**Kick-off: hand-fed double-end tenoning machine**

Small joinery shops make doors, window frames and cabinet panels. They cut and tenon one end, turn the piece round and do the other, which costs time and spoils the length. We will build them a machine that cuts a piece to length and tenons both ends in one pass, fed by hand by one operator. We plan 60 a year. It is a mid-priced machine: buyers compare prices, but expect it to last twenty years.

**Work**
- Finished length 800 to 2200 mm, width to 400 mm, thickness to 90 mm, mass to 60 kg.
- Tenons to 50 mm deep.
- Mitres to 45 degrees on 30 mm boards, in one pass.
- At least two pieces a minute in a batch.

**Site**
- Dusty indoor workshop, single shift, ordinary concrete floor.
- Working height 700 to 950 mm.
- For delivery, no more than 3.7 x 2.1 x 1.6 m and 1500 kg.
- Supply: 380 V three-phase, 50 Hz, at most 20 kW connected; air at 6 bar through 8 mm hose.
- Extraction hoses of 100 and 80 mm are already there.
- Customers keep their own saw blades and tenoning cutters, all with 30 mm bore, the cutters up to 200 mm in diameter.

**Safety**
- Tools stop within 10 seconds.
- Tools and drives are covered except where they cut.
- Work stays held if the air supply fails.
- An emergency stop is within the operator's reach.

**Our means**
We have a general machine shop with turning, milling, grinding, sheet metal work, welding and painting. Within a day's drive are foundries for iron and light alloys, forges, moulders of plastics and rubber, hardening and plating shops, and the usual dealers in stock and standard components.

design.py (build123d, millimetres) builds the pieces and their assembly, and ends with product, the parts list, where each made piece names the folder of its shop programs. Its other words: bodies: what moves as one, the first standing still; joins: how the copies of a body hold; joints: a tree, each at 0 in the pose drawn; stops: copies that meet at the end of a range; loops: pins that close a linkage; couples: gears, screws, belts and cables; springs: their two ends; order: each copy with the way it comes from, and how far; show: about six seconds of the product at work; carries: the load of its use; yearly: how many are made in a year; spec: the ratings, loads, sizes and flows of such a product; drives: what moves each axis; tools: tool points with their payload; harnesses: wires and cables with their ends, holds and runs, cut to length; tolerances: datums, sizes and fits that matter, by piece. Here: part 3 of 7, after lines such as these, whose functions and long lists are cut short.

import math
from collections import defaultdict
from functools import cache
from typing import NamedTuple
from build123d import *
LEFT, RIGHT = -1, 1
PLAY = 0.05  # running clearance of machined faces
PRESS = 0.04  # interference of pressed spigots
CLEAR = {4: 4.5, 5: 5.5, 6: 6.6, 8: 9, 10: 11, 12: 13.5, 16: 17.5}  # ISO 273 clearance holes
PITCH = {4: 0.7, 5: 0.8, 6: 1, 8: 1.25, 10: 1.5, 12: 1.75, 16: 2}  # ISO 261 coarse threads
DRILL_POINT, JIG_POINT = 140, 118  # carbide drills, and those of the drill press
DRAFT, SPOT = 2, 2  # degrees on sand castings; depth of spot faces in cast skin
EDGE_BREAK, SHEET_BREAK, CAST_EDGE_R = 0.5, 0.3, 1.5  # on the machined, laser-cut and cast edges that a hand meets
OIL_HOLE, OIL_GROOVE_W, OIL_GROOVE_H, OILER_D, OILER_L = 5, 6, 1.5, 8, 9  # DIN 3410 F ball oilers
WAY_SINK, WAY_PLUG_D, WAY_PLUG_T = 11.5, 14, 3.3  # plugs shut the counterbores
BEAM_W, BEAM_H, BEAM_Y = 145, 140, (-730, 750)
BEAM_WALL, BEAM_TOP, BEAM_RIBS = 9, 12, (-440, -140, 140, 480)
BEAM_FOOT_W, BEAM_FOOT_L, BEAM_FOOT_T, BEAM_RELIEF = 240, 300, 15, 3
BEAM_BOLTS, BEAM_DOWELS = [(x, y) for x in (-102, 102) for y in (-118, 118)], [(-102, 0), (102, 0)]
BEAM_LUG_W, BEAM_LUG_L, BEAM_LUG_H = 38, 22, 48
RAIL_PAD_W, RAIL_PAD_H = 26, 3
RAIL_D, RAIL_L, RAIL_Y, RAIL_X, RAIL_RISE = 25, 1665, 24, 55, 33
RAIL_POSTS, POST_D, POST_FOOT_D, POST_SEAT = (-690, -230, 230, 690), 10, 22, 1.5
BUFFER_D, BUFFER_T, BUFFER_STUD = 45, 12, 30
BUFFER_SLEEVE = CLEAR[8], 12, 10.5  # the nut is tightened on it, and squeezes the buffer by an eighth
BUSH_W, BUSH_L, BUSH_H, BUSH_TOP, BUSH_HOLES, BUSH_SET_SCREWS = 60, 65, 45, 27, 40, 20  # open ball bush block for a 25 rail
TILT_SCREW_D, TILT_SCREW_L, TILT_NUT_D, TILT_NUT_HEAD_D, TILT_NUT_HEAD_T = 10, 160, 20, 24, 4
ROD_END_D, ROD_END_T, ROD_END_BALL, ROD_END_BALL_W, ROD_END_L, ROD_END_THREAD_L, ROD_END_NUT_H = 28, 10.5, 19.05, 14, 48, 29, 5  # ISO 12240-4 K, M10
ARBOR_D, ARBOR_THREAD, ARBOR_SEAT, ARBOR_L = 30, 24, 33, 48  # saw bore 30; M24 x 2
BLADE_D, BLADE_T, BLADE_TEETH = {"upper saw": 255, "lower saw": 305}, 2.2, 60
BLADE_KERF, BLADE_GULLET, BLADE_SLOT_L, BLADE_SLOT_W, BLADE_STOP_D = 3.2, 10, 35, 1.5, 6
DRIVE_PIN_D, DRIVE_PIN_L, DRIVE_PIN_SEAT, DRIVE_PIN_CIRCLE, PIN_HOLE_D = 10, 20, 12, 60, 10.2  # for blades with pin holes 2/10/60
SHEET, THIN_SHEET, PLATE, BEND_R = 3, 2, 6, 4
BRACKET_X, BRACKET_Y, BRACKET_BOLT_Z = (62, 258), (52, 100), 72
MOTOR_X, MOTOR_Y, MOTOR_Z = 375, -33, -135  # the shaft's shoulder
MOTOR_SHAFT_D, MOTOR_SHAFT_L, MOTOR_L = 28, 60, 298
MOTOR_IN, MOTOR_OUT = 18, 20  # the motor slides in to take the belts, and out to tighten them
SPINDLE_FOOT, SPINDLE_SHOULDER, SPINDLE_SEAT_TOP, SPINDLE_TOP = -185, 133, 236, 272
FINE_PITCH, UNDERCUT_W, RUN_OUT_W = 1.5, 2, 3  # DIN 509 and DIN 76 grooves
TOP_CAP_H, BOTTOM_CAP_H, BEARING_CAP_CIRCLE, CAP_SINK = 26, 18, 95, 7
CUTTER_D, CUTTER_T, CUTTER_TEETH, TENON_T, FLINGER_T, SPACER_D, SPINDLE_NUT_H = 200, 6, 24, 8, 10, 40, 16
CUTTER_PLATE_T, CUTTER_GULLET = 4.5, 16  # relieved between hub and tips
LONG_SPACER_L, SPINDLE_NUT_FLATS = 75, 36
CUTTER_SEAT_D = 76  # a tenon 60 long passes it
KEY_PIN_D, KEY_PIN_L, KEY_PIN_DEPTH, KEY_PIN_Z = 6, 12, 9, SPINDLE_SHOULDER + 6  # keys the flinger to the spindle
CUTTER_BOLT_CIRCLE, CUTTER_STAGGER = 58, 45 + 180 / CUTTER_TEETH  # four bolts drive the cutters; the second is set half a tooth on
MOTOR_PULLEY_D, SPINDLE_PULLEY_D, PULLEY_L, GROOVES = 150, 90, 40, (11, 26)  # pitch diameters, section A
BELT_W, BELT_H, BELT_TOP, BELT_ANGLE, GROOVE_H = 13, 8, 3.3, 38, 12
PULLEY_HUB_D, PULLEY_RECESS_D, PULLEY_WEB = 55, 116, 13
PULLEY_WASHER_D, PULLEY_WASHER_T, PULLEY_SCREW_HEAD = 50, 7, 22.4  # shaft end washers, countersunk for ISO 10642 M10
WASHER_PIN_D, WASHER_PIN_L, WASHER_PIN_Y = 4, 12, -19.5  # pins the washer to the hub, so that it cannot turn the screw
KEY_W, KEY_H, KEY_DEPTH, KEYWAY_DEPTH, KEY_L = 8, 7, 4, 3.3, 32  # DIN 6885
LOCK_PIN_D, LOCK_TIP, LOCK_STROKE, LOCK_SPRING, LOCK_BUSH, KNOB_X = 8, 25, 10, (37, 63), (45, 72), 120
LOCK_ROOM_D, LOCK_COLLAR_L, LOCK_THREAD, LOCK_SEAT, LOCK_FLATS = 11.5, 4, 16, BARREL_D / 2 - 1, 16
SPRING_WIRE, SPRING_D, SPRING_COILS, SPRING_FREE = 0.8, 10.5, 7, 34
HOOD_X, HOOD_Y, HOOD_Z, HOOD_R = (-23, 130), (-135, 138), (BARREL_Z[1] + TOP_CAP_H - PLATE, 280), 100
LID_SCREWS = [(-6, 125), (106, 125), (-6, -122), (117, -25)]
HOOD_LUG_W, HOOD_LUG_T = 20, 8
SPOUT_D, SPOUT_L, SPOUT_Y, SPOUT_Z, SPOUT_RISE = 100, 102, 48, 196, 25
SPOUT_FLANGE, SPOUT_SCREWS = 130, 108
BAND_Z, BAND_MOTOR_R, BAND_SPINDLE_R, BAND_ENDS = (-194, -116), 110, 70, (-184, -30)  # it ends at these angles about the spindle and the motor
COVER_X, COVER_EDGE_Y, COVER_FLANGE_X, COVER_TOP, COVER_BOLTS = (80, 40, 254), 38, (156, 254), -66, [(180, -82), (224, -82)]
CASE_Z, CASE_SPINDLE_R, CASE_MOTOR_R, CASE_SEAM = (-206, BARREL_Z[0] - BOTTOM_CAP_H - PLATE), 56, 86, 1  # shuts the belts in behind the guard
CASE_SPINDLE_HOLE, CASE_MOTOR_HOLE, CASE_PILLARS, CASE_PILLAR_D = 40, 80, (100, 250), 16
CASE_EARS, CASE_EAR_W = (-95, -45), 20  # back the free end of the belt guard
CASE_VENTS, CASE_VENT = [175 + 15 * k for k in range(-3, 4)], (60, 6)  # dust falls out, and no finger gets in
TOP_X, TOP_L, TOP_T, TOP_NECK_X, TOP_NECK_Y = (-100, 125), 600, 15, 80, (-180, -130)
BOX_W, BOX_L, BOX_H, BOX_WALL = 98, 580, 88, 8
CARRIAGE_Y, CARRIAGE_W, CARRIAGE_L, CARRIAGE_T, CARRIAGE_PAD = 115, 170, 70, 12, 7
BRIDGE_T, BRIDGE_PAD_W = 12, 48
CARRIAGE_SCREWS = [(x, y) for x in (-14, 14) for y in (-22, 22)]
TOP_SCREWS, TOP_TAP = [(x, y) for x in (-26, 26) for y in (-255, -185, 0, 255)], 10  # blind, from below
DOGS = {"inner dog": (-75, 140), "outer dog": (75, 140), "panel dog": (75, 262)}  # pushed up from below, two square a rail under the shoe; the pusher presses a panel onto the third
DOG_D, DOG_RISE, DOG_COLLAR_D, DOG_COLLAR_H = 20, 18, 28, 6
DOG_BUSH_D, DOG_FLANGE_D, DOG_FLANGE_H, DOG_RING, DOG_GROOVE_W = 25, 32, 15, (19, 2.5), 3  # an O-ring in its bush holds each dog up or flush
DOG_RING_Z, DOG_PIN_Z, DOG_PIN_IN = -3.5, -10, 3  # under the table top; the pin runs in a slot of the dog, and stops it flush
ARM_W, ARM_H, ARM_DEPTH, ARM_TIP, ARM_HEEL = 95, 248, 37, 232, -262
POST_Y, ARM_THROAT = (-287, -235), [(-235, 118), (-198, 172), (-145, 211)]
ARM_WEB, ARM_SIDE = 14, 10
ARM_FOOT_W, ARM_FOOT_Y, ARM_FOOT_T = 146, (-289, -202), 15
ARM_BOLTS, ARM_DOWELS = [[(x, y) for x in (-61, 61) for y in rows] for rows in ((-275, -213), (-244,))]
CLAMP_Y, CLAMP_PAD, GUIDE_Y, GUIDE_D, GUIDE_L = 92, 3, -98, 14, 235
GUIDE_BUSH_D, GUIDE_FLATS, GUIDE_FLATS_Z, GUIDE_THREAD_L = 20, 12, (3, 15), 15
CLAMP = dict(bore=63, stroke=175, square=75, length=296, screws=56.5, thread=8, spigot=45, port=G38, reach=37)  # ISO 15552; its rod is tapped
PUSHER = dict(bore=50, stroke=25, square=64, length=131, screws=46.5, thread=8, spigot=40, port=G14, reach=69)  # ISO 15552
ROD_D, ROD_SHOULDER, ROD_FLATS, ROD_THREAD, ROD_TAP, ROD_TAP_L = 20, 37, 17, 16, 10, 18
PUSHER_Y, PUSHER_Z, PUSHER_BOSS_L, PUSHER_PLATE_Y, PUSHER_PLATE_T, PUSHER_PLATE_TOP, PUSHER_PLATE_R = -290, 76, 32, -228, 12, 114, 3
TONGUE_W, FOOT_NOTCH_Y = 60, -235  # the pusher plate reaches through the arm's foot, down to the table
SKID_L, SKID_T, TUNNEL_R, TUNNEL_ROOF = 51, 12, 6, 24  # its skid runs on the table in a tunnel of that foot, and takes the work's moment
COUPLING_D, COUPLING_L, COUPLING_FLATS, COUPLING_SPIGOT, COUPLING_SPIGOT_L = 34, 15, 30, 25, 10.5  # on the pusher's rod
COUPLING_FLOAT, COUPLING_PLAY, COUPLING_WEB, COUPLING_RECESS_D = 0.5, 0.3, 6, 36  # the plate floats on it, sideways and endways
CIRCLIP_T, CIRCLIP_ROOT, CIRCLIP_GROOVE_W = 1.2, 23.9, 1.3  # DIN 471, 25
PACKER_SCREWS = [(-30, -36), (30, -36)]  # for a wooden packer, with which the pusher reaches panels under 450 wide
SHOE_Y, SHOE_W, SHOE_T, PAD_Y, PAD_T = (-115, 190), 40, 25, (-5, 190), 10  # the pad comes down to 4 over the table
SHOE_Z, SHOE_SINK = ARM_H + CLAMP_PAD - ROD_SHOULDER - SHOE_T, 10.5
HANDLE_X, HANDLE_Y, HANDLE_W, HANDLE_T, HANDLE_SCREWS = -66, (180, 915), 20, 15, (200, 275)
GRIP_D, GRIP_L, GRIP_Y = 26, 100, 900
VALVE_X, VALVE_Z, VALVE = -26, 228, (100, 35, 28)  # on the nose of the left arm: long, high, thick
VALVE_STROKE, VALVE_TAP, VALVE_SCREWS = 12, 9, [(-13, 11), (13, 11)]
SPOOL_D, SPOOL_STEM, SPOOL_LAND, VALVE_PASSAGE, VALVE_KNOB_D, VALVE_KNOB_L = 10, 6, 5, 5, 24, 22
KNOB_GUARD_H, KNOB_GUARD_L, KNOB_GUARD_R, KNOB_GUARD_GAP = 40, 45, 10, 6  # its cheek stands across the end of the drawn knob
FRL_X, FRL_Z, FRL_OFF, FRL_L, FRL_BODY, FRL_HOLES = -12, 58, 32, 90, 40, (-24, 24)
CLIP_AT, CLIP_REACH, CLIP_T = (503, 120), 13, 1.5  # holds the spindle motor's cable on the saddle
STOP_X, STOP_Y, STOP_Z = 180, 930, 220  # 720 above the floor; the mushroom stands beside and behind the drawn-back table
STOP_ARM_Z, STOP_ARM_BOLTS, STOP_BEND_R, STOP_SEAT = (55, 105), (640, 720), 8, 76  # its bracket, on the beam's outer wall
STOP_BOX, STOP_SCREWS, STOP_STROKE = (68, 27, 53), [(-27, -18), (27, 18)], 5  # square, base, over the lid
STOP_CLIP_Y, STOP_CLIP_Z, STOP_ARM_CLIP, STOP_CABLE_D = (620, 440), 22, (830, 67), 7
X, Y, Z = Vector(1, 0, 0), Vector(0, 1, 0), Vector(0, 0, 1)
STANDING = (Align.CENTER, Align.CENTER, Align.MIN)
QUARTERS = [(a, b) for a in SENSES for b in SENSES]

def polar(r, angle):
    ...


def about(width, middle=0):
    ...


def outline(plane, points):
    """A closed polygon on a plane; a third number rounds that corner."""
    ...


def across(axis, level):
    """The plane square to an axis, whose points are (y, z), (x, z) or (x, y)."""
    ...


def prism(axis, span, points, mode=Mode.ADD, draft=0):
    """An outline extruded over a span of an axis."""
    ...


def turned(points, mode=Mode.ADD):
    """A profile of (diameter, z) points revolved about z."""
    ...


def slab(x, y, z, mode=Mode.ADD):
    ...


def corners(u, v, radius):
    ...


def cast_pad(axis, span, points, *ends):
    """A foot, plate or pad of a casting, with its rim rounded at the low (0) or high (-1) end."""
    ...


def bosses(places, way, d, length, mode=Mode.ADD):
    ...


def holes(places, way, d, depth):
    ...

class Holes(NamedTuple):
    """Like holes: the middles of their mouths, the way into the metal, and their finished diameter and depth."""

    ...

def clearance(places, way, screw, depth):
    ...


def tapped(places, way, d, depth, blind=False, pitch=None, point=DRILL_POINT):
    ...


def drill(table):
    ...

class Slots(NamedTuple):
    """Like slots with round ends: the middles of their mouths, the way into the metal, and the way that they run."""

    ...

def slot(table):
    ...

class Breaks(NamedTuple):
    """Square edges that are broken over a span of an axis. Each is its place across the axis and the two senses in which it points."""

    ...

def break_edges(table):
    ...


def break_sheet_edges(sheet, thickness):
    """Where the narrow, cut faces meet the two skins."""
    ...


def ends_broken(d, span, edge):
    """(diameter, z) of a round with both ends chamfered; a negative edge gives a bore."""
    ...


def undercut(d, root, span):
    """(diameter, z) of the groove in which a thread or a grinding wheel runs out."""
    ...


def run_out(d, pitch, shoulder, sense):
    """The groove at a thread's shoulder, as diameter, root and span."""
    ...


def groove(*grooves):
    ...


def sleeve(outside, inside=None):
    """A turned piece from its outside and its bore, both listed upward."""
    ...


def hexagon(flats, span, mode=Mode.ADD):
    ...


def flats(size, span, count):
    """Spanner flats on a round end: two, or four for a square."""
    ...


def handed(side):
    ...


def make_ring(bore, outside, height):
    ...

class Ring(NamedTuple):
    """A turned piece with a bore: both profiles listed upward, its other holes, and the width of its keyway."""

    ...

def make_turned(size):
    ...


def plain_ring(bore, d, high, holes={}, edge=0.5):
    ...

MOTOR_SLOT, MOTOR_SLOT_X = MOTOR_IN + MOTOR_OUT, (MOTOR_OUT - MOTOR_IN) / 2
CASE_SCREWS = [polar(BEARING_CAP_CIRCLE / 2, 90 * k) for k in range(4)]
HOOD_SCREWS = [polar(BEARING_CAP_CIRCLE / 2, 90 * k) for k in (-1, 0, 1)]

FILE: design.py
LONG_SPACER = plain_ring(ARBOR_D, SPACER_D, LONG_SPACER_L)
SPINDLE_NUT = plain_ring(ARBOR_THREAD, SPACER_D, SPINDLE_NUT_H, edge=1)
PULLEY_WASHER = Ring(ends_broken(PULLEY_WASHER_D, (0, PULLEY_WASHER_T), 0.5),
                     [(CLEAR[10], 0), (CLEAR[10], PULLEY_WASHER_T - (PULLEY_SCREW_HEAD - CLEAR[10]) / 2), (PULLEY_SCREW_HEAD, PULLEY_WASHER_T)],
                     {"pin": Holes("drilled", [(0, WASHER_PIN_Y, PULLEY_WASHER_T)], -Z, WASHER_PIN_D, PULLEY_WASHER_T)})


@cache
def make_spindle_nut():
    with BuildPart() as nut:
        add(make_turned(SPINDLE_NUT))
        flats(SPINDLE_NUT_FLATS, SPINDLE_NUT.span(), 2)
    return nut.part


def belt_half_width(depth):
    return BELT_W / 2 - depth * math.tan(math.radians(BELT_ANGLE / 2))


def pulley(pitch_d, hub):
    rim = ends_broken(pitch_d + 2 * BELT_TOP, (0, sum(GROOVES)), 0.5)
    low = [(PULLEY_HUB_D, hub[0]), (PULLEY_HUB_D, 0)] if hub[0] else []
    pin = Holes("drilled", [(0, WASHER_PIN_Y, hub[0])], Z, WASHER_PIN_D + 0.2, WASHER_PIN_L - PULLEY_WASHER_T + 1, blind=True, point=JIG_POINT)
    return Ring([*low, *rim, (PULLEY_HUB_D, sum(GROOVES)), (PULLEY_HUB_D, hub[1])], ends_broken(MOTOR_SHAFT_D, hub, -0.5), {"washer pin": pin}, KEY_W)


MOTOR_PULLEY = pulley(MOTOR_PULLEY_D, (MOTOR_Z - SPINDLE_FOOT - MOTOR_SHAFT_L - 1, MOTOR_Z - SPINDLE_FOOT))
SPINDLE_PULLEY = pulley(SPINDLE_PULLEY_D, (0, PULLEY_L))


def belt_grooves(pitch_d):
    rim, floor = pitch_d + 2 * BELT_TOP, belt_half_width(GROOVE_H)
    return [[(rim, z - BELT_W / 2), (rim - 2 * GROOVE_H, z - floor), (rim - 2 * GROOVE_H, z + floor), (rim, z + BELT_W / 2)] for z in GROOVES]


def pulley_recesses():
    """Cast in both sides of the large pulley, with draft."""
    inner, depth = PULLEY_HUB_D + 10, sum(GROOVES) / 2
    flare = 2 * depth * math.tan(math.radians(2 * DRAFT))
    for sense, web in zip((-1, 1), about(PULLEY_WEB, sum(GROOVES) / 2)):
        turned([(inner - flare, web + sense * depth), (inner, web, 4), (PULLEY_RECESS_D, web, 4), (PULLEY_RECESS_D + flare, web + sense * depth)], Mode.SUBTRACT)


def make_pulley(size, pitch_d):
    with BuildPart() as wheel:
        add(make_turned(size))
        for section in belt_grooves(pitch_d):
            turned(section, Mode.SUBTRACT)
        if pitch_d > PULLEY_RECESS_D:
            pulley_recesses()
    return wheel.part


LOCK_SHANK, LOCK_STOP, KNOB_THREAD = LOCK_PIN_D - PLAY, LOCK_SPRING[1] + LOCK_COLLAR_L, (KNOB_X - 6, KNOB_X + 12)
LOCK_PIN = [(LOCK_SHANK - 2, LOCK_TIP), (LOCK_SHANK, LOCK_TIP + 1), *undercut(LOCK_SHANK, LOCK_ROOM_D - 0.5, (LOCK_SPRING[1], LOCK_STOP)),
            (LOCK_SHANK, KNOB_THREAD[0] - 1), (LOCK_PIN_D, KNOB_THREAD[0] - 1), (LOCK_PIN_D, KNOB_THREAD[1] - 1), (LOCK_PIN_D - 2, KNOB_THREAD[1])]
KNOB_RUN_OUT = run_out(LOCK_PIN_D, PITCH[LOCK_PIN_D], KNOB_THREAD[0], -1)


@cache
def make_lock_pin():
    with BuildPart() as pin:
        sleeve(LOCK_PIN)
        groove(KNOB_RUN_OUT)
    return pin.part


def make_lock_spring():
    return make_ring(SPRING_D - 2 * SPRING_WIRE, SPRING_D, LOCK_SPRING[1] - LOCK_SPRING[0])


LOCK_SLEEVE = Ring([(LOCK_THREAD - 2, LOCK_BUSH[0]), (LOCK_THREAD, LOCK_BUSH[0] + 1), (LOCK_THREAD, LOCK_SEAT), (18, LOCK_SEAT), (18, LOCK_BUSH[1] - 1), (16, LOCK_BUSH[1])],
                   [(LOCK_ROOM_D, LOCK_BUSH[0]), (LOCK_ROOM_D, LOCK_STOP), (LOCK_PIN_D, LOCK_STOP), (LOCK_PIN_D, LOCK_BUSH[1])])
LOCK_RUN_OUT, LOCK_FLATS_Z = run_out(LOCK_THREAD, FINE_PITCH, LOCK_SEAT, -1), (LOCK_BUSH[1] - 8, LOCK_BUSH[1])


@cache
def make_lock_bush():
    with BuildPart() as bush:
        add(make_turned(LOCK_SLEEVE))
        groove(LOCK_RUN_OUT)
        flats(LOCK_FLATS, LOCK_FLATS_Z, 2)
    return bush.part


SPOUT_WAY = Vector(polar(1, SPOUT_RISE)[0], 0, polar(1, SPOUT_RISE)[1])
SPOUT_ROOT, SPOUT_HOLE = Vector(HOOD_X[1], SPOUT_Y, SPOUT_Z), SPOUT_D - 2 * THIN_SHEET - 1
SPOUT_SCREW_PLACES = [SPOUT_ROOT + (0, y, z) for y in about(SPOUT_SCREWS) for z in about(SPOUT_SCREWS)]


def hood_plan(inset):
    return [(HOOD_X[0], HOOD_Y[0] + inset), (HOOD_X[1] - inset, HOOD_Y[0] + inset, HOOD_R - inset), (HOOD_X[1] - inset, HOOD_Y[1] - inset, BEND_R + SHEET - inset), (HOOD_X[0], HOOD_Y[1] - inset)]


@cache
def make_cutter_hood(side):
    with BuildPart() as hood:
        prism(Z, HOOD_Z, hood_plan(0))
        prism(Z, HOOD_Z, hood_plan(SHEET), Mode.SUBTRACT)
        holes([SPOUT_ROOT], -X, SPOUT_HOLE, SHEET)
        holes(SPOUT_SCREW_PLACES, -X, CLEAR[5], SHEET)
        handed(side)
    return hood.part


@cache
def make_hood_floor():
    gap = CUTTER_SEAT_D + 0.5
    with BuildPart() as floor:
        prism(Z, about(PLATE), hood_plan(SHEET))
        Hole(gap / 2)
        slab((HOOD_X[0], 0), about(gap), about(PLATE), Mode.SUBTRACT)
        with Locations(*HOOD_SCREWS):
            Hole(CLEAR[6] / 2)
    return floor.part


@cache
def make_hood_lid():
    with BuildPart() as lid:
        prism(Z, about(SHEET), hood_plan(0))
        with Locations(*LID_SCREWS):
            Hole(CLEAR[5] / 2)
    return lid.part


HOOD_LUG_HOLES = {"screw": tapped([Z * HOOD_LUG_T], -Z, 5, HOOD_LUG_T)}


@cache
def make_hood_lug():
    with BuildPart() as lug:
        Box(HOOD_LUG_W, HOOD_LUG_W, HOOD_LUG_T, align=STANDING)
        drill(HOOD_LUG_HOLES)
    return lug.part


@cache
def make_dust_spout():
    with BuildPart() as spout:  # takes a 100 extraction hose
        bosses([(0, 0, SPOUT_L)], -Z, SPOUT_D, SPOUT_L + SPOUT_D / 2)
        Hole(SPOUT_D / 2 - THIN_SHEET)
        split(bisect_by=Plane((0, 0, 0), z_dir=(0, -SPOUT_WAY.Z, SPOUT_WAY.X)))
    return spout.part


@cache
def make_spout_flange():
    with BuildPart() as flange:
        prism(Z, (0, SHEET), corners(about(SPOUT_FLANGE), about(SPOUT_FLANGE), 10))
        Hole(SPOUT_HOLE / 2)
        with GridLocations(SPOUT_SCREWS, SPOUT_SCREWS, 2, 2):
            Hole(CLEAR[5] / 2)
    return flange.part


BELT_SPAN, BELT_WAY = math.hypot(MOTOR_X, MOTOR_Y), math.degrees(math.atan2(MOTOR_Y, MOTOR_X))
BAND_NORMAL = BELT_WAY - 90 - math.degrees(math.asin((BAND_MOTOR_R - BAND_SPINDLE_R) / BELT_SPAN))


def band_front(x):
    """y of the belt guard's straight front."""
    nx, ny = polar(1, BAND_NORMAL)
    return (BAND_SPINDLE_R - nx * x) / ny


@cache
def make_belt_guard():
    def arc(centre, radius, start, end):
        return [Vector(centre) + Vector(polar(radius, angle)) for angle in (start, (start + end) / 2, end)]

    sides = [arc((0, 0), BAND_SPINDLE_R - inset, BAND_ENDS[0], BAND_NORMAL) + arc((MOTOR_X, MOTOR_Y), BAND_MOTOR_R - inset, BAND_NORMAL, BAND_ENDS[1]) for inset in (0, THIN_SHEET)]
    with BuildPart() as band:
        with BuildSketch():
            with BuildLine():
                for points in sides:
                    ThreePointArc(*points[:3])
                    Line(*points[2:4])
                    ThreePointArc(*points[3:])
                for end in (0, -1):
                    Line(sides[0][end], sides[1][end])
            make_face()
        extrude(amount=(BAND_Z[1] - BAND_Z[0]) / 2, both=True)
        break_sheet_edges(band, THIN_SHEET)
    return band.part


COVER_PLAN = [(COVER_X[0], COVER_EDGE_Y), (COVER_X[1], band_front(COVER_X[1])), (COVER_X[2], band_front(COVER_X[2])), (COVER_X[2], COVER_EDGE_Y)]


@cache
def make_belt_cover(side):
    low, wall, edge, top = BAND_Z[1], BRACKET_Y[0], COVER_EDGE_Y, COVER_TOP
    with BuildPart() as cover:
        prism(Z, (low, low + PLATE), COVER_PLAN)
        prism(X, COVER_FLANGE_X, [(edge, low), (wall, low, 2 * PLATE), (wall, top), (wall - PLATE, top), (wall - PLATE, low + PLATE, PLATE), (edge, low + PLATE)])
        holes([(x, wall, z) for x, z in COVER_BOLTS], -Y, CLEAR[8], PLATE)
        handed(side)
    return cover.part


CASE_SPAN = BELT_SPAN + MOTOR_OUT
CASE_SLOPE = 90 + math.degrees(math.asin((CASE_MOTOR_R - CASE_SPINDLE_R) / CASE_SPAN))

def case_plan(inset=0):
    """The belt case's outline, with x from the spindle toward the motor."""
    small = [Vector(polar(CASE_SPINDLE_R - inset, angle)) for angle in (-CASE_SLOPE, 180, CASE_SLOPE)]
    large = [Vector(polar(CASE_MOTOR_R - inset, angle)) + X * CASE_SPAN for angle in (CASE_SLOPE, 0, -CASE_SLOPE)]
    with BuildSketch() as plan:
        with BuildLine():
            for end, other in ((small, large), (large, small)):
                ThreePointArc(*end)
                Line(end[2], other[0])
        make_face()
    return plan.sketch


@cache
def make_belt_case_lid():
    with BuildPart() as lid:
        with BuildSketch():
            add(case_plan())
            with Locations(*[Location((BELT_SPAN, 0), angle) for angle in CASE_EARS]):
                RectangleRounded(BAND_MOTOR_R - THIN_SHEET - 1, CASE_EAR_W, 5, align=(Align.MIN, Align.CENTER))
        extrude(amount=PLATE / 2, both=True)
        break_sheet_edges(lid, PLATE)
        Hole(CASE_SPINDLE_HOLE / 2)
        with PolarLocations(BEARING_CAP_CIRCLE / 2, len(CASE_SCREWS), -BELT_WAY):
            Hole(CLEAR[6] / 2)
        with Locations(*[X * x for x in CASE_PILLARS]):
            Hole(CLEAR[6] / 2)
        slot({"the motor slides here": Slots([(BELT_SPAN + MOTOR_SLOT_X, 0, -PLATE / 2)], Z, X, CASE_MOTOR_HOLE + MOTOR_SLOT, CASE_MOTOR_HOLE, PLATE)})
    return lid.part


@cache
def make_belt_case_wall():
    rear = Vector(polar(1, CASE_SLOPE))
    with BuildPart() as wall:
        with BuildSketch():
            add(case_plan())
            add(case_plan(THIN_SHEET), mode=Mode.SUBTRACT)
            with Locations((X * CASE_SPAN + rear * (CASE_SPINDLE_R + CASE_MOTOR_R)) / 2):
                Rectangle(4 * THIN_SHEET, CASE_SEAM, CASE_SLOPE, mode=Mode.SUBTRACT)  # butt welded
        extrude(amount=(CASE_Z[1] - CASE_Z[0]) / 2, both=True)
    return wall.part


@cache
def make_belt_case_floor():
    with BuildPart() as floor:
        extrude(case_plan(), THIN_SHEET / 2, both=True)
        with Locations(*[X * x for x in CASE_PILLARS]):
            Hole(CLEAR[6] / 2)
        slot({"vents": Slots([(x, 0, -THIN_SHEET / 2) for x in CASE_VENTS], Z, Y, *CASE_VENT, THIN_SHEET)})
        break_sheet_edges(floor, THIN_SHEET)
    return floor.part


CASE_PILLAR = ends_broken(CASE_PILLAR_D, CASE_Z, 0.5)
CASE_PILLAR_HOLES = {f"{name} screw": tapped([Z * z], way, 6, 13, blind=True) for name, z, way in zip(("floor", "lid"), CASE_Z, (Z, -Z))}


@cache
def make_belt_case_pillar():
    with BuildPart() as pillar:
        sleeve(CASE_PILLAR)
        drill(CASE_PILLAR_HOLES)
    return pillar.part


# ======================================================================== Beams, tables and clamps


RAIL_SEAT = BEAM_H + RAIL_PAD_H
POST_PLACES = [(x, RAIL_Y + y) for x in about(2 * RAIL_X) for y in RAIL_POSTS]
POST_SCREW_SEAT = BEAM_H - BEAM_TOP + SPOT
RAIL_PAD_Y = BEAM_Y[0] + 8, BEAM_Y[1] - 8
BEAM_DOWEL_HOLES = {"dowels": Holes("reamed", [(x, y, BEAM_FOOT_T + SPOT) for x, y in BEAM_DOWELS], -Z, 8, BEAM_FOOT_T + SPOT)}
BEAM_BREAKS = {"rail pads": Breaks(Y, RAIL_PAD_Y, [(a * RAIL_X + b * RAIL_PAD_W / 2, RAIL_SEAT, b, 1) for a, b in QUARTERS])}


def beam_holes(side):
    table = {
        "rail screws": clearance([(x, y, RAIL_SEAT) for x, y in POST_PLACES], -Z, 6, BEAM_TOP + RAIL_PAD_H),
        "rail screw seats": Holes("sunk", [(x, y, POST_SCREW_SEAT - SPOT) for x, y in POST_PLACES], Z, 11, SPOT),
        "bolts": clearance([(x, y, 0) for x, y in BEAM_BOLTS], Z, 12, BEAM_FOOT_T + SPOT),
        "bolt seats": Holes("sunk", [(x, y, BEAM_FOOT_T + SPOT) for x, y in BEAM_BOLTS], -Z, 28, SPOT),
        "stop bracket": tapped([(side * BEAM_W / 2, y, sum(STOP_ARM_Z) / 2) for y in STOP_ARM_BOLTS], -side * X, 8, BEAM_WALL),
        "cable clips": tapped([(side * BEAM_W / 2, y, STOP_CLIP_Z + CLIP_REACH) for y in STOP_CLIP_Y], -side * X, 5, BEAM_WALL),
    }
    if side == LEFT:
        table["air service unit"] = tapped([(-FRL_X, BEAM_Y[0], FRL_Z + z) for z in FRL_HOLES], Y, 5, BEAM_WALL)
    return table


@cache
def beam_casting():
    inner, walls = BEAM_W - 2 * BEAM_WALL, (BEAM_Y[0] + BEAM_WALL / 2, *BEAM_RIBS, BEAM_Y[1] - BEAM_WALL / 2)
    with BuildPart() as casting:
        slab(about(BEAM_W), BEAM_Y, (BEAM_RELIEF, BEAM_H))
        fillet(casting.edges().filter_by(lambda e: e.center().Z > BEAM_RELIEF + 1), 4)
        fillet(casting.edges().group_by(Axis.Z)[0], CAST_EDGE_R)
        cast_pad(Z, (0, BEAM_FOOT_T + SPOT), corners(about(BEAM_FOOT_W), about(BEAM_FOOT_L), 10), -1)
        with BuildPart(mode=Mode.SUBTRACT) as rooms:  # open underneath
            for near, far in zip(walls, walls[1:]):
                slab(about(inner), (near + BEAM_WALL / 2, far - BEAM_WALL / 2), (0, BEAM_H - BEAM_TOP))
            fillet(rooms.edges().filter_by(lambda e: e.center().Z > 1), 3)
        for x in about(2 * RAIL_X):
            prism(Z, (BEAM_H, RAIL_SEAT), corners(about(RAIL_PAD_W, x), RAIL_PAD_Y, 5))
        for y in ((BEAM_Y[0], BEAM_Y[0] + BEAM_LUG_L), (BEAM_Y[1] - BEAM_LUG_L, BEAM_Y[1])):  # the lugs also keep slings on
            prism(Y, y, corners(about(BEAM_LUG_W), (BEAM_H - BEAM_TOP, BEAM_H + BEAM_LUG_H), 5))
    return casting.part


@cache
def make_rail_beam(side):
    with BuildPart() as beam:
        add(beam_casting())
        break_edges(BEAM_BREAKS)
        drill(beam_holes(side) | BEAM_DOWEL_HOLES)
    return beam.part


STOP_KNEE = Vector(BEAM_W / 2 + PLATE + STOP_BEND_R, STOP_Y - PLATE - STOP_BEND_R)  # the axis of the bracket's bend


def stop_bracket_holes(side):
    return {"stop box": tapped([(STOP_X + side * x, STOP_Y, STOP_Z + z) for x, z in STOP_SCREWS], -Y, 4, PLATE),
            "cable clip": tapped([(BEAM_W / 2, STOP_ARM_CLIP[0], STOP_ARM_CLIP[1] + CLIP_REACH)], X, 5, PLATE)}


def stop_arm_plan():
    """(y, z) of the bracket's leg on the beam."""
    (low, high), end = STOP_ARM_Z, STOP_ARM_BOLTS[0] - 18
    with BuildSketch() as plan:
        add(outline(Plane.XY, [(end, low, 8), (STOP_KNEE.Y, low), (STOP_KNEE.Y, high), (end, high, 8)]))
        with Locations(*[(y, sum(STOP_ARM_Z) / 2) for y in STOP_ARM_BOLTS]):
            Circle(CLEAR[8] / 2, mode=Mode.SUBTRACT)
    return plan.sketch


def stop_flag_plan():
    """(x, z) of the leg that carries the button."""
    (low, high), (near, far), (foot, top) = STOP_ARM_Z, about(STOP_SEAT, STOP_X), about(STOP_SEAT, STOP_Z)
    return outline(Plane.XY, [(STOP_KNEE.X, low), (near, low, 20), (far, foot, 20), (far, top, 8), (near, top, 8), (near, foot - 20, 20), (STOP_KNEE.X + 24, high, 10), (STOP_KNEE.X, high)])


@cache
def make_stop_bracket(side):
    with BuildPart() as bracket:
        extrude(across(X, BEAM_W / 2) * stop_arm_plan(), PLATE, dir=X)
        revolve(bracket.faces().sort_by(Axis.Y)[-1], Axis(STOP_KNEE, -Z), 90)
        extrude(across(Y, STOP_Y) * stop_flag_plan(), PLATE, dir=-Y)
        break_sheet_edges(bracket, PLATE)
        drill(stop_bracket_holes(side))
        handed(side)
    return bracket.part


RAIL_OUTSIDE = ends_broken(RAIL_D, about(RAIL_L), 1)
RAIL_HOLES = {
    "post seats": Holes("sunk", [(0, -RAIL_D / 2, z) for z in RAIL_POSTS], Y, POST_D + 0.5, POST_SEAT),
    "post screws": tapped([(0, POST_SEAT - RAIL_D / 2, z) for z in RAIL_POSTS], Y, 6, 15, blind=True),
    "buffer screw": tapped([(0, 0, RAIL_L / 2)], -Z, 8, 22, blind=True),
}


@cache
def make_rail():
    with BuildPart() as rail:
        sleeve(RAIL_OUTSIDE)
        drill(RAIL_HOLES)
    return rail.part


POST_H = RAIL_RISE - RAIL_PAD_H - RAIL_D / 2 + POST_SEAT
POST_OUTSIDE = [(POST_FOOT_D, 0), (POST_FOOT_D, 4), (POST_D, POST_H - 6), (POST_D, POST_H)]


@cache
def make_rail_post():
    with BuildPart() as post:
        sleeve(POST_OUTSIDE)
        Hole(CLEAR[6] / 2)
    return post.part


@cache
def make_buffer():
    with BuildPart() as buffer:
        Cylinder(BUFFER_D / 2, BUFFER_T, align=STANDING)
        Hole(BUFFER_SLEEVE[1] / 2)
    return buffer.part


def make_buffer_sleeve():
    return make_ring(*BUFFER_SLEEVE)


BUSH_SCREWS = [(x, y) for x in about(BUSH_HOLES) for y in about(BUSH_HOLES)]
CARRIAGE_HOLES = {
    "block screws": clearance([(rail + x, y, CARRIAGE_T) for rail in about(2 * RAIL_X) for x, y in BUSH_SCREWS], -Z, 6, CARRIAGE_T),
    "table screws": clearance([(x, y, CARRIAGE_T) for x, y in CARRIAGE_SCREWS], -Z, 8, CARRIAGE_T),
}


@cache
def make_carriage_plate():
    with BuildPart() as plate:
        prism(Z, (0, CARRIAGE_T), corners(about(CARRIAGE_W), about(CARRIAGE_L), 4))
        drill(CARRIAGE_HOLES)
    return plate.part


BOX_SOLE = -BOX_H - CARRIAGE_PAD
BOX_HOLES = {
    "top screws": clearance([(x, y, 0) for x, y in TOP_SCREWS], -Z, 6, BOX_WALL + SPOT),
    "top screw seats": Holes("sunk", [(x, y, -BOX_WALL - SPOT) for x, y in TOP_SCREWS], Z, 12, SPOT),
    "carriage screws": tapped([(u, y + v, BOX_SOLE) for y in about(2 * CARRIAGE_Y) for u, v in CARRIAGE_SCREWS], Z, 8, BRIDGE_T + CARRIAGE_PAD),
}


@cache
def table_casting():
    inner = BOX_W - 2 * BOX_WALL
    with BuildPart() as casting:
        prism(Z, (-BOX_H, 0), corners(about(BOX_W), about(BOX_L), 6))
        with BuildPart(mode=Mode.SUBTRACT) as room:
            slab(about(inner), about(BOX_L - 2 * BOX_WALL), (-BOX_H, -BOX_WALL - SPOT))
            fillet(room.edges().filter_by(lambda e: e.center().Z > 1 - BOX_H), 4)
        for y in about(2 * CARRIAGE_Y):  # bridges with the pads of the carriage plates
            half = [(BRIDGE_PAD_W / 2, BOX_SOLE), (BRIDGE_PAD_W / 2, -BOX_H, 3), (inner / 2 + 2, -BOX_H), (inner / 2 + 2, 2 * BRIDGE_T - BOX_H), (inner / 2, 2 * BRIDGE_T - BOX_H), (inner / 2, BRIDGE_T - BOX_H, 4)]
            prism(Y, about(CARRIAGE_L, y), half + [(-x, *rest) for x, *rest in reversed(half)])
    return casting.part


@cache
def make_table_body():
    with BuildPart() as body:
        add(table_casting())
        drill(BOX_HOLES)
    return body.part


TOP_PLAN = [(TOP_X[0], -TOP_L / 2, 30), (TOP_NECK_X, -TOP_L / 2, 14), (TOP_NECK_X, TOP_NECK_Y[0], 20), (TOP_X[1], TOP_NECK_Y[1], 20), (TOP_X[1], TOP_L / 2, 30), (TOP_X[0], TOP_L / 2, 30)]
TOP_DOWEL_HOLES = {"dowels": Holes("reamed", [(x, y, 0) for x, y in ARM_DOWELS], -Z, 8, TOP_T)}


def top_holes(side):
    table = {
        "body screws": tapped([(x, y, -TOP_T) for x, y in TOP_SCREWS], Z, 6, TOP_TAP, blind=True, point=JIG_POINT),
        "arm bolts": tapped([(x, y, -TOP_T) for x, y in ARM_BOLTS], Z, 10, TOP_T),
        "dog bushes": Holes("reamed", [(x, y, -TOP_T) for x, y in DOGS.values()], Z, DOG_BUSH_D, TOP_T),
    }
    if side == RIGHT:
        table["handle"] = tapped([(HANDLE_X, y, -TOP_T) for y in HANDLE_SCREWS], Z, 6, TOP_TAP, blind=True, point=JIG_POINT)
    return table


@cache
def make_table_top(side):
    with BuildPart() as top:
        prism(Z, (-TOP_T, 0), TOP_PLAN)
        chamfer(top.edges().filter_by(Plane.XY), EDGE_BREAK)
        drill(top_holes(side) | TOP_DOWEL_HOLES)
        chamfer(top.edges().filter_by(GeomType.CIRCLE).filter_by(lambda e: math.isclose(e.radius, DOG_BUSH_D / 2)), EDGE_BREAK)
        handed(side)
    return top.part


DOG_BUSH_TOP = TOP_T - 0.2
DOG_BUSH = Ring([*ends_broken(DOG_FLANGE_D, (-DOG_FLANGE_H, 0), 0.5)[:2], (DOG_FLANGE_D, 0), (DOG_BUSH_D + PRESS, 0), *ends_broken(DOG_BUSH_D + PRESS, (0, DOG_BUSH_TOP), 0.5)[2:]],
                ends_broken(DOG_D, (-DOG_FLANGE_H, DOG_BUSH_TOP), -0.3), {"pin": Holes("reamed", [(0, -DOG_FLANGE_D / 2, DOG_PIN_Z)], Y, KEY_PIN_D, DOG_FLANGE_D / 2)})
DOG_GROOVE = DOG_D, DOG_RING[0] + 2 * DOG_RING[1], about(DOG_GROOVE_W, DOG_RING_Z)


@cache
def make_dog_bush():
    _, root, span = DOG_GROOVE
    with BuildPart() as bush:
        add(make_turned(DOG_BUSH))
        holes([Z * span[0]], Z, root, DOG_GROOVE_W)
    return bush.part


DOG_SHANK, DOG_NECK = DOG_D - 2 * PLAY, -TOP_T - DOG_FLANGE_H - DOG_RISE
DOG = [*ends_broken(DOG_COLLAR_D, (DOG_NECK - DOG_COLLAR_H, DOG_NECK), 1), (DOG_SHANK, DOG_NECK), *ends_broken(DOG_SHANK, (DOG_NECK, 0), 0.8)[2:]]
DOG_SLOTS = {"slot for the pin": Slots([(0, -DOG_D / 2, DOG_PIN_Z - TOP_T - DOG_RISE / 2)], Y, Z, DOG_RISE + KEY_PIN_D, KEY_PIN_D + 0.5, DOG_PIN_IN + 0.5)}


@cache
def make_dog():
    with BuildPart() as dog:
        sleeve(DOG)
        slot(DOG_SLOTS)
    return dog.part


ARM_CEILING, CLAMP_SEAT, PUSHER_SEAT = ARM_H - ARM_WEB, CLAMP["square"] + 4, PUSHER["square"] + 12
CLAMP_SCREWS = [(x, y, ARM_CEILING) for x in about(CLAMP["screws"]) for y in about(CLAMP["screws"], CLAMP_Y)]
ARM_HOLES = {
    "bolts": clearance([(x, y, 0) for x, y in ARM_BOLTS], Z, 10, ARM_FOOT_T + 1),
    "bolt seats": Holes("sunk", [(x, y, ARM_FOOT_T + 1) for x, y in ARM_BOLTS], -Z, 20, 1),
    "cylinder's spigot": Holes("bored", [(0, CLAMP_Y, ARM_CEILING - 1)], Z, CLAMP["spigot"] + 0.1, ARM_WEB + CLAMP_PAD + 1),
    "cylinder screws": clearance([Vector(at) - Z for at in CLAMP_SCREWS], Z, 8, ARM_WEB + CLAMP_PAD + 1),
    "cylinder screw seats": Holes("sunk", [Vector(at) - Z for at in CLAMP_SCREWS], Z, 14, 1),
    "guide bush": Holes("reamed", [(0, GUIDE_Y, ARM_CEILING - 1)], Z, GUIDE_BUSH_D, ARM_WEB + 1),
}
ARM_DOWEL_HOLES = {"dowels": Holes("reamed", [(x, y, ARM_FOOT_T + 1) for x, y in ARM_DOWELS], -Z, 8, ARM_FOOT_T + 1)}
PUSHER_HOLES = {"screws": clearance([(x, PUSHER_Y, z) for x in about(PUSHER["screws"]) for z in about(PUSHER["screws"], PUSHER_Z)], Y, PUSHER["thread"], PUSHER_BOSS_L)}
VALVE_HOLES = {"valve": tapped([(-VALVE_X - x, ARM_TIP, VALVE_Z + z) for x, z in VALVE_SCREWS], -Y, 4, 11, blind=True, point=JIG_POINT)}
TUNNEL_PLAN, TUNNEL_H = corners(about(TONGUE_W + 2 * PLAY), (PUSHER_PLATE_Y - SKID_L - TUNNEL_R, FOOT_NOTCH_Y + 2 * TUNNEL_R), TUNNEL_R), SKID_T + PLAY


def arm_end_holes(side):
    return PUSHER_HOLES | (VALVE_HOLES if side == LEFT else {})


@cache
def arm_casting():
    under, ceiling = ARM_H - ARM_DEPTH, ARM_CEILING - 1
    with BuildPart() as casting:
        prism(X, about(ARM_W), [(POST_Y[0], 0), (POST_Y[1], 0), (*ARM_THROAT[0], 90), (*ARM_THROAT[1], 120), (*ARM_THROAT[2], 30), (ARM_TIP, under, 16), (ARM_TIP, ARM_H, 6), (ARM_HEEL, ARM_H, 6)])
        fillet(casting.edges().filter_by(lambda e: abs(e.center().X) > ARM_W / 2 - 1 and e.center().Z > 1), 3)
        with BuildPart(mode=Mode.SUBTRACT) as room:  # a channel, open toward the work
            prism(X, about(ARM_W - 2 * ARM_SIDE), [(POST_Y[0] + ARM_WEB, 0), (ARM_TIP - ARM_SIDE, 0), (ARM_TIP - ARM_SIDE, ceiling, 5), (ARM_HEEL + ARM_WEB, ceiling, 20)])
            fillet(room.edges().filter_by(lambda e: abs(e.center().X) > 1 and e.center().Z > 1), 2)
        fillet(casting.edges(Select.NEW).filter_by(lambda e: e.center().Z > 1), CAST_EDGE_R)
        cast_pad(Z, (0, ARM_FOOT_T + 1), corners(about(ARM_FOOT_W), ARM_FOOT_Y, 12), -1)
        prism(Z, (0, ARM_FOOT_T + 1), corners(about(TONGUE_W + 6), (FOOT_NOTCH_Y, 0), 2), Mode.SUBTRACT)
        prism(X, about(ARM_W - ARM_SIDE), [(POST_Y[0] + ARM_SIDE, 0), (FOOT_NOTCH_Y, 0), (FOOT_NOTCH_Y, TUNNEL_ROOF, 4), (POST_Y[0] + ARM_SIDE, TUNNEL_ROOF)])
        cast_pad(Z, (ARM_H, ARM_H + CLAMP_PAD), corners(about(CLAMP_SEAT), about(CLAMP_SEAT, CLAMP_Y), 8), -1)
        cast_pad(Y, (PUSHER_Y, PUSHER_Y + PUSHER_BOSS_L), corners(about(PUSHER_SEAT), about(PUSHER_SEAT, PUSHER_Z), 18), 0)
        holes([(0, PUSHER_Y, PUSHER_Z)], Y, PUSHER["spigot"] + 4, PUSHER_BOSS_L)
    return casting.part


@cache
def make_clamp_arm(side):
    with BuildPart() as arm:
        add(arm_casting())
        prism(Z, (0, TUNNEL_H), TUNNEL_PLAN, Mode.SUBTRACT)
        drill(ARM_HOLES | arm_end_holes(side) | ARM_DOWEL_HOLES)
    return arm.part


SHOE_HOLES = {
    "head of the rod's screw": Holes("sunk", [Y * CLAMP_Y], Z, 18, SHOE_SINK),
    "rod's screw": clearance([Y * CLAMP_Y], Z, ROD_TAP, SHOE_T),
    "guide rod": tapped([Y * GUIDE_Y], Z, 10, SHOE_T),
}


@cache
def make_pressure_shoe():
    with BuildPart() as shoe:
        slab(about(SHOE_W), SHOE_Y, (0, SHOE_T))
        drill(SHOE_HOLES)
    return shoe.part


@cache
def make_shoe_pad():
    with BuildPart() as pad:
        prism(Z, (0, PAD_T), corners(about(SHOE_W), PAD_Y, 5))
        holes([Y * CLAMP_Y], Z, 12, PAD_T)  # for the key of the rod's screw
    return pad.part


GUIDE_ROD = [(8, -GUIDE_THREAD_L), (10, 1 - GUIDE_THREAD_L), (10, 0), (GUIDE_D - PLAY, 0), (GUIDE_D - PLAY, GUIDE_L - 1), (GUIDE_D - PLAY - 2, GUIDE_L)]
GUIDE_RUN_OUT = run_out(10, PITCH[10], 0, -1)


@cache
def make_guide_rod():
    with BuildPart() as rod:
        sleeve(GUIDE_ROD)
        groove(GUIDE_RUN_OUT)
        flats(GUIDE_FLATS, GUIDE_FLATS_Z, 2)
    return rod.part


TONGUE_SHOULDER, SKID_TOP = ARM_FOOT_T + 4 - PUSHER_Z, SKID_T - PUSHER_Z
PUSHER_PLATE_HOLES = {"coupling": Holes("drilled", [Z * PUSHER_PLATE_T], -Z, COUPLING_SPIGOT + 2 * COUPLING_FLOAT, PUSHER_PLATE_T),
                      "wooden packer": tapped([(x, y, PUSHER_PLATE_T) for x, y in PACKER_SCREWS], -Z, 8, PUSHER_PLATE_T)}


@cache
def make_pusher_plate():
    half = [(TONGUE_W / 2, -PUSHER_Z), (TONGUE_W / 2, TONGUE_SHOULDER), (ARM_W / 2, TONGUE_SHOULDER), (ARM_W / 2, PUSHER_PLATE_TOP - PUSHER_Z, PUSHER_PLATE_R)]
    with BuildPart() as plate:
        prism(Z, (0, PUSHER_PLATE_T), half + [(-x, *rest) for x, *rest in reversed(half)])
        slab(about(TONGUE_W), (-PUSHER_Z, SKID_TOP), (-SKID_L, 0))
        drill(PUSHER_PLATE_HOLES)
        holes([Z * COUPLING_WEB], Z, COUPLING_RECESS_D, PUSHER_PLATE_T)
    return plate.part


COUPLING = Ring([*ends_broken(COUPLING_D, (-COUPLING_L, 0), 1), (COUPLING_SPIGOT, 0), *ends_broken(COUPLING_SPIGOT, (0, COUPLING_SPIGOT_L), 0.5)[2:]],
                ends_broken(ROD_THREAD, (-COUPLING_L, COUPLING_SPIGOT_L), -0.5))
CIRCLIP_Z = COUPLING_WEB + COUPLING_PLAY
CIRCLIP_GROOVE = COUPLING_SPIGOT, CIRCLIP_ROOT, (CIRCLIP_Z, CIRCLIP_Z + CIRCLIP_GROOVE_W)


@cache
def make_rod_coupling():
    with BuildPart() as coupling:  # it only pushes and pulls, so the rod takes no side load
        add(make_turned(COUPLING))
        groove(CIRCLIP_GROOVE)
        flats(COUPLING_FLATS, (-COUPLING_L, 0), 2)
    return coupling.part


KNOB_GUARD_X = -VALVE[0] / 2 - VALVE_KNOB_L - VALVE_STROKE - KNOB_GUARD_GAP - SHEET, VALVE[0] / 2


@cache
def make_knob_guard():
    cheek, end = KNOB_GUARD_X
    with BuildPart() as guard:  # lies between the hand valve and the arm; a knock can neither clamp nor release
        prism(Y, about(KNOB_GUARD_H), [(end, 0), (cheek, 0, BEND_R + SHEET), (cheek, KNOB_GUARD_L), (cheek + SHEET, KNOB_GUARD_L), (cheek + SHEET, SHEET, BEND_R), (end, SHEET)])
        fillet(guard.edges().filter_by(Axis.X).group_by(Axis.Z)[-1], KNOB_GUARD_R)
        holes(VALVE_SCREWS, Z, CLEAR[4], SHEET)
    return guard.part


HANDLE_HOLES = {"screws": clearance([(0, y, HANDLE_T) for y in HANDLE_SCREWS], -Z, 6, HANDLE_T), "grip": clearance([(0, GRIP_Y, HANDLE_T)], -Z, 8, HANDLE_T)}


@cache
def make_handle_bar():
    with BuildPart() as bar:
        slab(about(HANDLE_W), HANDLE_Y, (0, HANDLE_T))
        drill(HANDLE_HOLES)
    return bar.part


GRIP = [(GRIP_D - 2, 0), (GRIP_D, 20), (GRIP_D, GRIP_L, 8)]
GRIP_HOLES = {"screw": tapped([(0, 0, 0)], Z, 8, 22, blind=True)}


@cache
def make_grip():
    with BuildPart() as grip:
        sleeve(GRIP)
        drill(GRIP_HOLES)
    return grip.part


# ======================================================================== Bought parts

HEX_FLATS = {6: 10, 8: 13, 10: 16, 12: 18, 16: 24, 24: 36}


@cache
def make_cap_screw(d, length):  # ISO 4762
    head, key = {4: (7, 3), 5: (8.5, 4), 6: (10, 5), 8: (13, 6), 10: (16, 8), 12: (18, 10)}[d]
    with BuildPart() as screw:
        turned([(0, -length), (d - 1.2, -length), (d, 0.6 - length), (d, 0), (head, 0), (head, 0.9 * d), (head - 0.2 * d, d), (0, d)])
        hexagon(key, (0.45 * d, d), Mode.SUBTRACT)
    return screw.part


@cache
def make_hex_bolt(d, length):  # ISO 4017
    with BuildPart() as bolt:
        turned([(0, -length), (d - 1.2, -length), (d, 0.6 - length), (d, 0), (0, 0)])
        hexagon(HEX_FLATS[d], (0, {6: 4, 8: 5.3, 10: 6.4, 12: 7.5, 16: 10}[d]))
    return bolt.part


@cache
def make_countersunk_screw():  # ISO 10642 M10 x 25
    with BuildPart() as screw:
        turned([(0, -25), (8, -25), (10, -24), (10, (10 - PULLEY_SCREW_HEAD) / 2), (PULLEY_SCREW_HEAD, 0), (0, 0)])
        hexagon(6, (-4, 0), Mode.SUBTRACT)
    return screw.part


@cache
def make_button_screw(length=10):  # ISO 7380 M5
    with BuildPart() as screw:
        turned([(0, -length), (5, -length), (5, 0), (9.5, 0), (9.5, 0.4), (8, 1.6), (4.5, 2.75), (0, 2.75)])
        hexagon(3, (1, 3), Mode.SUBTRACT)
    return screw.part


@cache
def make_set_screw(d, length):  # ISO 4026
    with BuildPart() as screw:
        turned([(0, -length), (d - 1.2, -length), (d, 0.6 - length), (d, 0), (0, 0)])
        hexagon(d / 2, (-d / 2, 0), Mode.SUBTRACT)
    return screw.part


@cache
def make_hex_nut(d, height):
    with BuildPart() as nut:
        hexagon(HEX_FLATS[d], (0, height))
        Hole(d / 2)
    return nut.part


@cache
def make_self_locking_nut():  # ISO 7040 M10
    with BuildPart() as nut:
        hexagon(HEX_FLATS[10], (0, 8.4))
        sleeve([(15, 8.4), (15, 11.4, 1.1)])
        Hole(10 / 2)
    return nut.part


@cache
def make_circlip():  # DIN 471, 25 x 1.2
    inner, wide, lug, gap = CIRCLIP_ROOT / 2, 3, 4.4, 4.2
    with BuildPart() as ring:
        with BuildSketch():
            with Locations((0, 0.2 * wide)):
                Circle(inner + 0.8 * wide)
            Rectangle(gap + 8, inner + lug, align=(Align.CENTER, Align.MAX))
            Circle(inner + lug, mode=Mode.INTERSECT)
            Circle(inner, mode=Mode.SUBTRACT)
            Rectangle(gap, inner + 2 * lug, align=(Align.CENTER, Align.MAX), mode=Mode.SUBTRACT)
            with Locations(*[(x, -inner - 1.8) for x in about(gap + 4)]):
                Circle(1, mode=Mode.SUBTRACT)
        extrude(amount=CIRCLIP_T)
    return ring.part


@cache
def make_rod_end():
    neck = ROD_END_THREAD_L - ROD_END_L
    with BuildPart() as eye:
        bosses([-Y * (ROD_END_T / 2)], Y, ROD_END_D, ROD_END_T)
        fillet(eye.edges().filter_by(GeomType.CIRCLE), 1.5)
        sleeve([(TILT_SCREW_D - 2, -ROD_END_L), (TILT_SCREW_D, 1.5 - ROD_END_L), (TILT_SCREW_D, neck), (TILT_SCREW_D + 1.2, neck + 3.5), (TILT_SCREW_D + 1.6, neck + 7.2)])
        for way in (Y, -Y):  # the race lies a little below the eye's faces
            holes([way * (ROD_END_T / 2)], -way, ROD_END_BALL + 2.7, 0.5)
        Sphere(ROD_END_BALL / 2 + 0.03, mode=Mode.SUBTRACT)
    return eye.part


@cache
def make_rod_end_ball():
    with BuildPart() as ball:
        Sphere(ROD_END_BALL / 2)
        Box(ROD_END_BALL, ROD_END_BALL_W, ROD_END_BALL, mode=Mode.INTERSECT)
        holes([-Y * (ROD_END_BALL_W / 2)], Y, TILT_SCREW_D, ROD_END_BALL_W)
    return ball.part


@cache
def make_dowel(d, length):  # ISO 2338
    with BuildPart() as dowel:
        Cylinder(d / 2, length, align=STANDING)
        chamfer(dowel.edges().filter_by(GeomType.CIRCLE), d / 10)
    return dowel.part


def make_spring_pin(d, length):  # ISO 8750, as it sits in its hole
    return make_ring(0.6 * d, d, length)


@cache
def make_oiler():  # DIN 3410 F; z = 0 is its face
    with BuildPart() as oiler:
        sleeve(ends_broken(OILER_D, (-OILER_L, 0), 0.4))
        Hole(OILER_D / 4)
        with Locations(-Z * 2.5):
            Sphere(2.5)  # the sprung ball that shuts it
    return oiler.part


@cache
def make_way_plug():
    with BuildPart() as plug:
        sleeve(ends_broken(WAY_PLUG_D, (0, WAY_PLUG_T), 0.2))
    return plug.part


@cache
def make_o_ring(bore, cord):
    with BuildPart() as ring:
        Torus((bore + cord) / 2, cord / 2)
    return ring.part


@cache
def make_key():
    with BuildPart() as key:
        with BuildSketch():
            SlotOverall(KEY_L, KEY_W)
        extrude(amount=KEY_H)
        chamfer(key.edges().filter_by(Plane.XY), 0.3)
    return key.part


@cache
def make_lock_nut(d, outside, height):
    with BuildPart() as nut:
        turned([(0, 0), (outside - 6, 0), (outside, 1), (outside, height), (0, height)])  # its face bears on the inner ring alone
        Hole(d / 2)
        with PolarLocations(outside / 2, 4):
            Box(4, 5, height, align=STANDING, mode=Mode.SUBTRACT)
    return nut.part


def make_bearing_ring(size, inner):
    bore, outside, width = size
    land = bore + 0.32 * (outside - bore)
    return make_ring(bore, land, width) if inner else make_ring(land + 0.6, outside, width)


def tipped_disc(d, plate, kerf, teeth, depth):
    """A toothed plate with carbide tips that are wider than it. It cuts when it turns about +z."""
    step, r = 360 / teeth, d / 2
    tooth = [(0.35, -0.5), (0.2, -0.1), (0.8, -0.1), (1, 0.2)]  # parts of the depth, and of the step
    tip = [(0, 0), (0.08, -0.2), (0.62, -0.24), (0.6, -0.06)]
    prism(Z, about(plate), [polar(r - down * depth, (k + on) * step) for k in range(teeth) for down, on in tooth])
    with BuildSketch() as tips:
        with PolarLocations(0, teeth):
            Polygon(*[polar(r - down * depth, on * step) for down, on in reversed(tip)], align=None)
    extrude(tips.sketch, kerf / 2, both=True)
    Hole(ARBOR_D / 2)

@cache
def make_saw_blade(d):
    with BuildPart() as blade:
        tipped_disc(d, BLADE_T, BLADE_KERF, BLADE_TEETH, BLADE_GULLET)
        with BuildSketch():  # expansion slots, from the gullets to their stop holes
            with PolarLocations(d / 2 - BLADE_SLOT_L, 4, 0.2 * 360 / BLADE_TEETH):
                Rectangle(BLADE_SLOT_L, BLADE_SLOT_W, align=(Align.MIN, Align.CENTER))
                Circle(BLADE_STOP_D / 2)
        extrude(amount=BLADE_T, both=True, mode=Mode.SUBTRACT)
        with PolarLocations(DRIVE_PIN_CIRCLE / 2, 2):
            Hole(PIN_HOLE_D / 2)
    return blade.part


@cache
def make_disc_cutter():
    with BuildPart() as cutter:
        Cylinder(CUTTER_SEAT_D / 2, CUTTER_T)
        tipped_disc(CUTTER_D, CUTTER_PLATE_T, CUTTER_T, CUTTER_TEETH, CUTTER_GULLET)
        for start in (45, 45 + CUTTER_STAGGER):
            with PolarLocations(CUTTER_BOLT_CIRCLE / 2, 4, start):
                Hole(CLEAR[8] / 2)
    return cutter.part
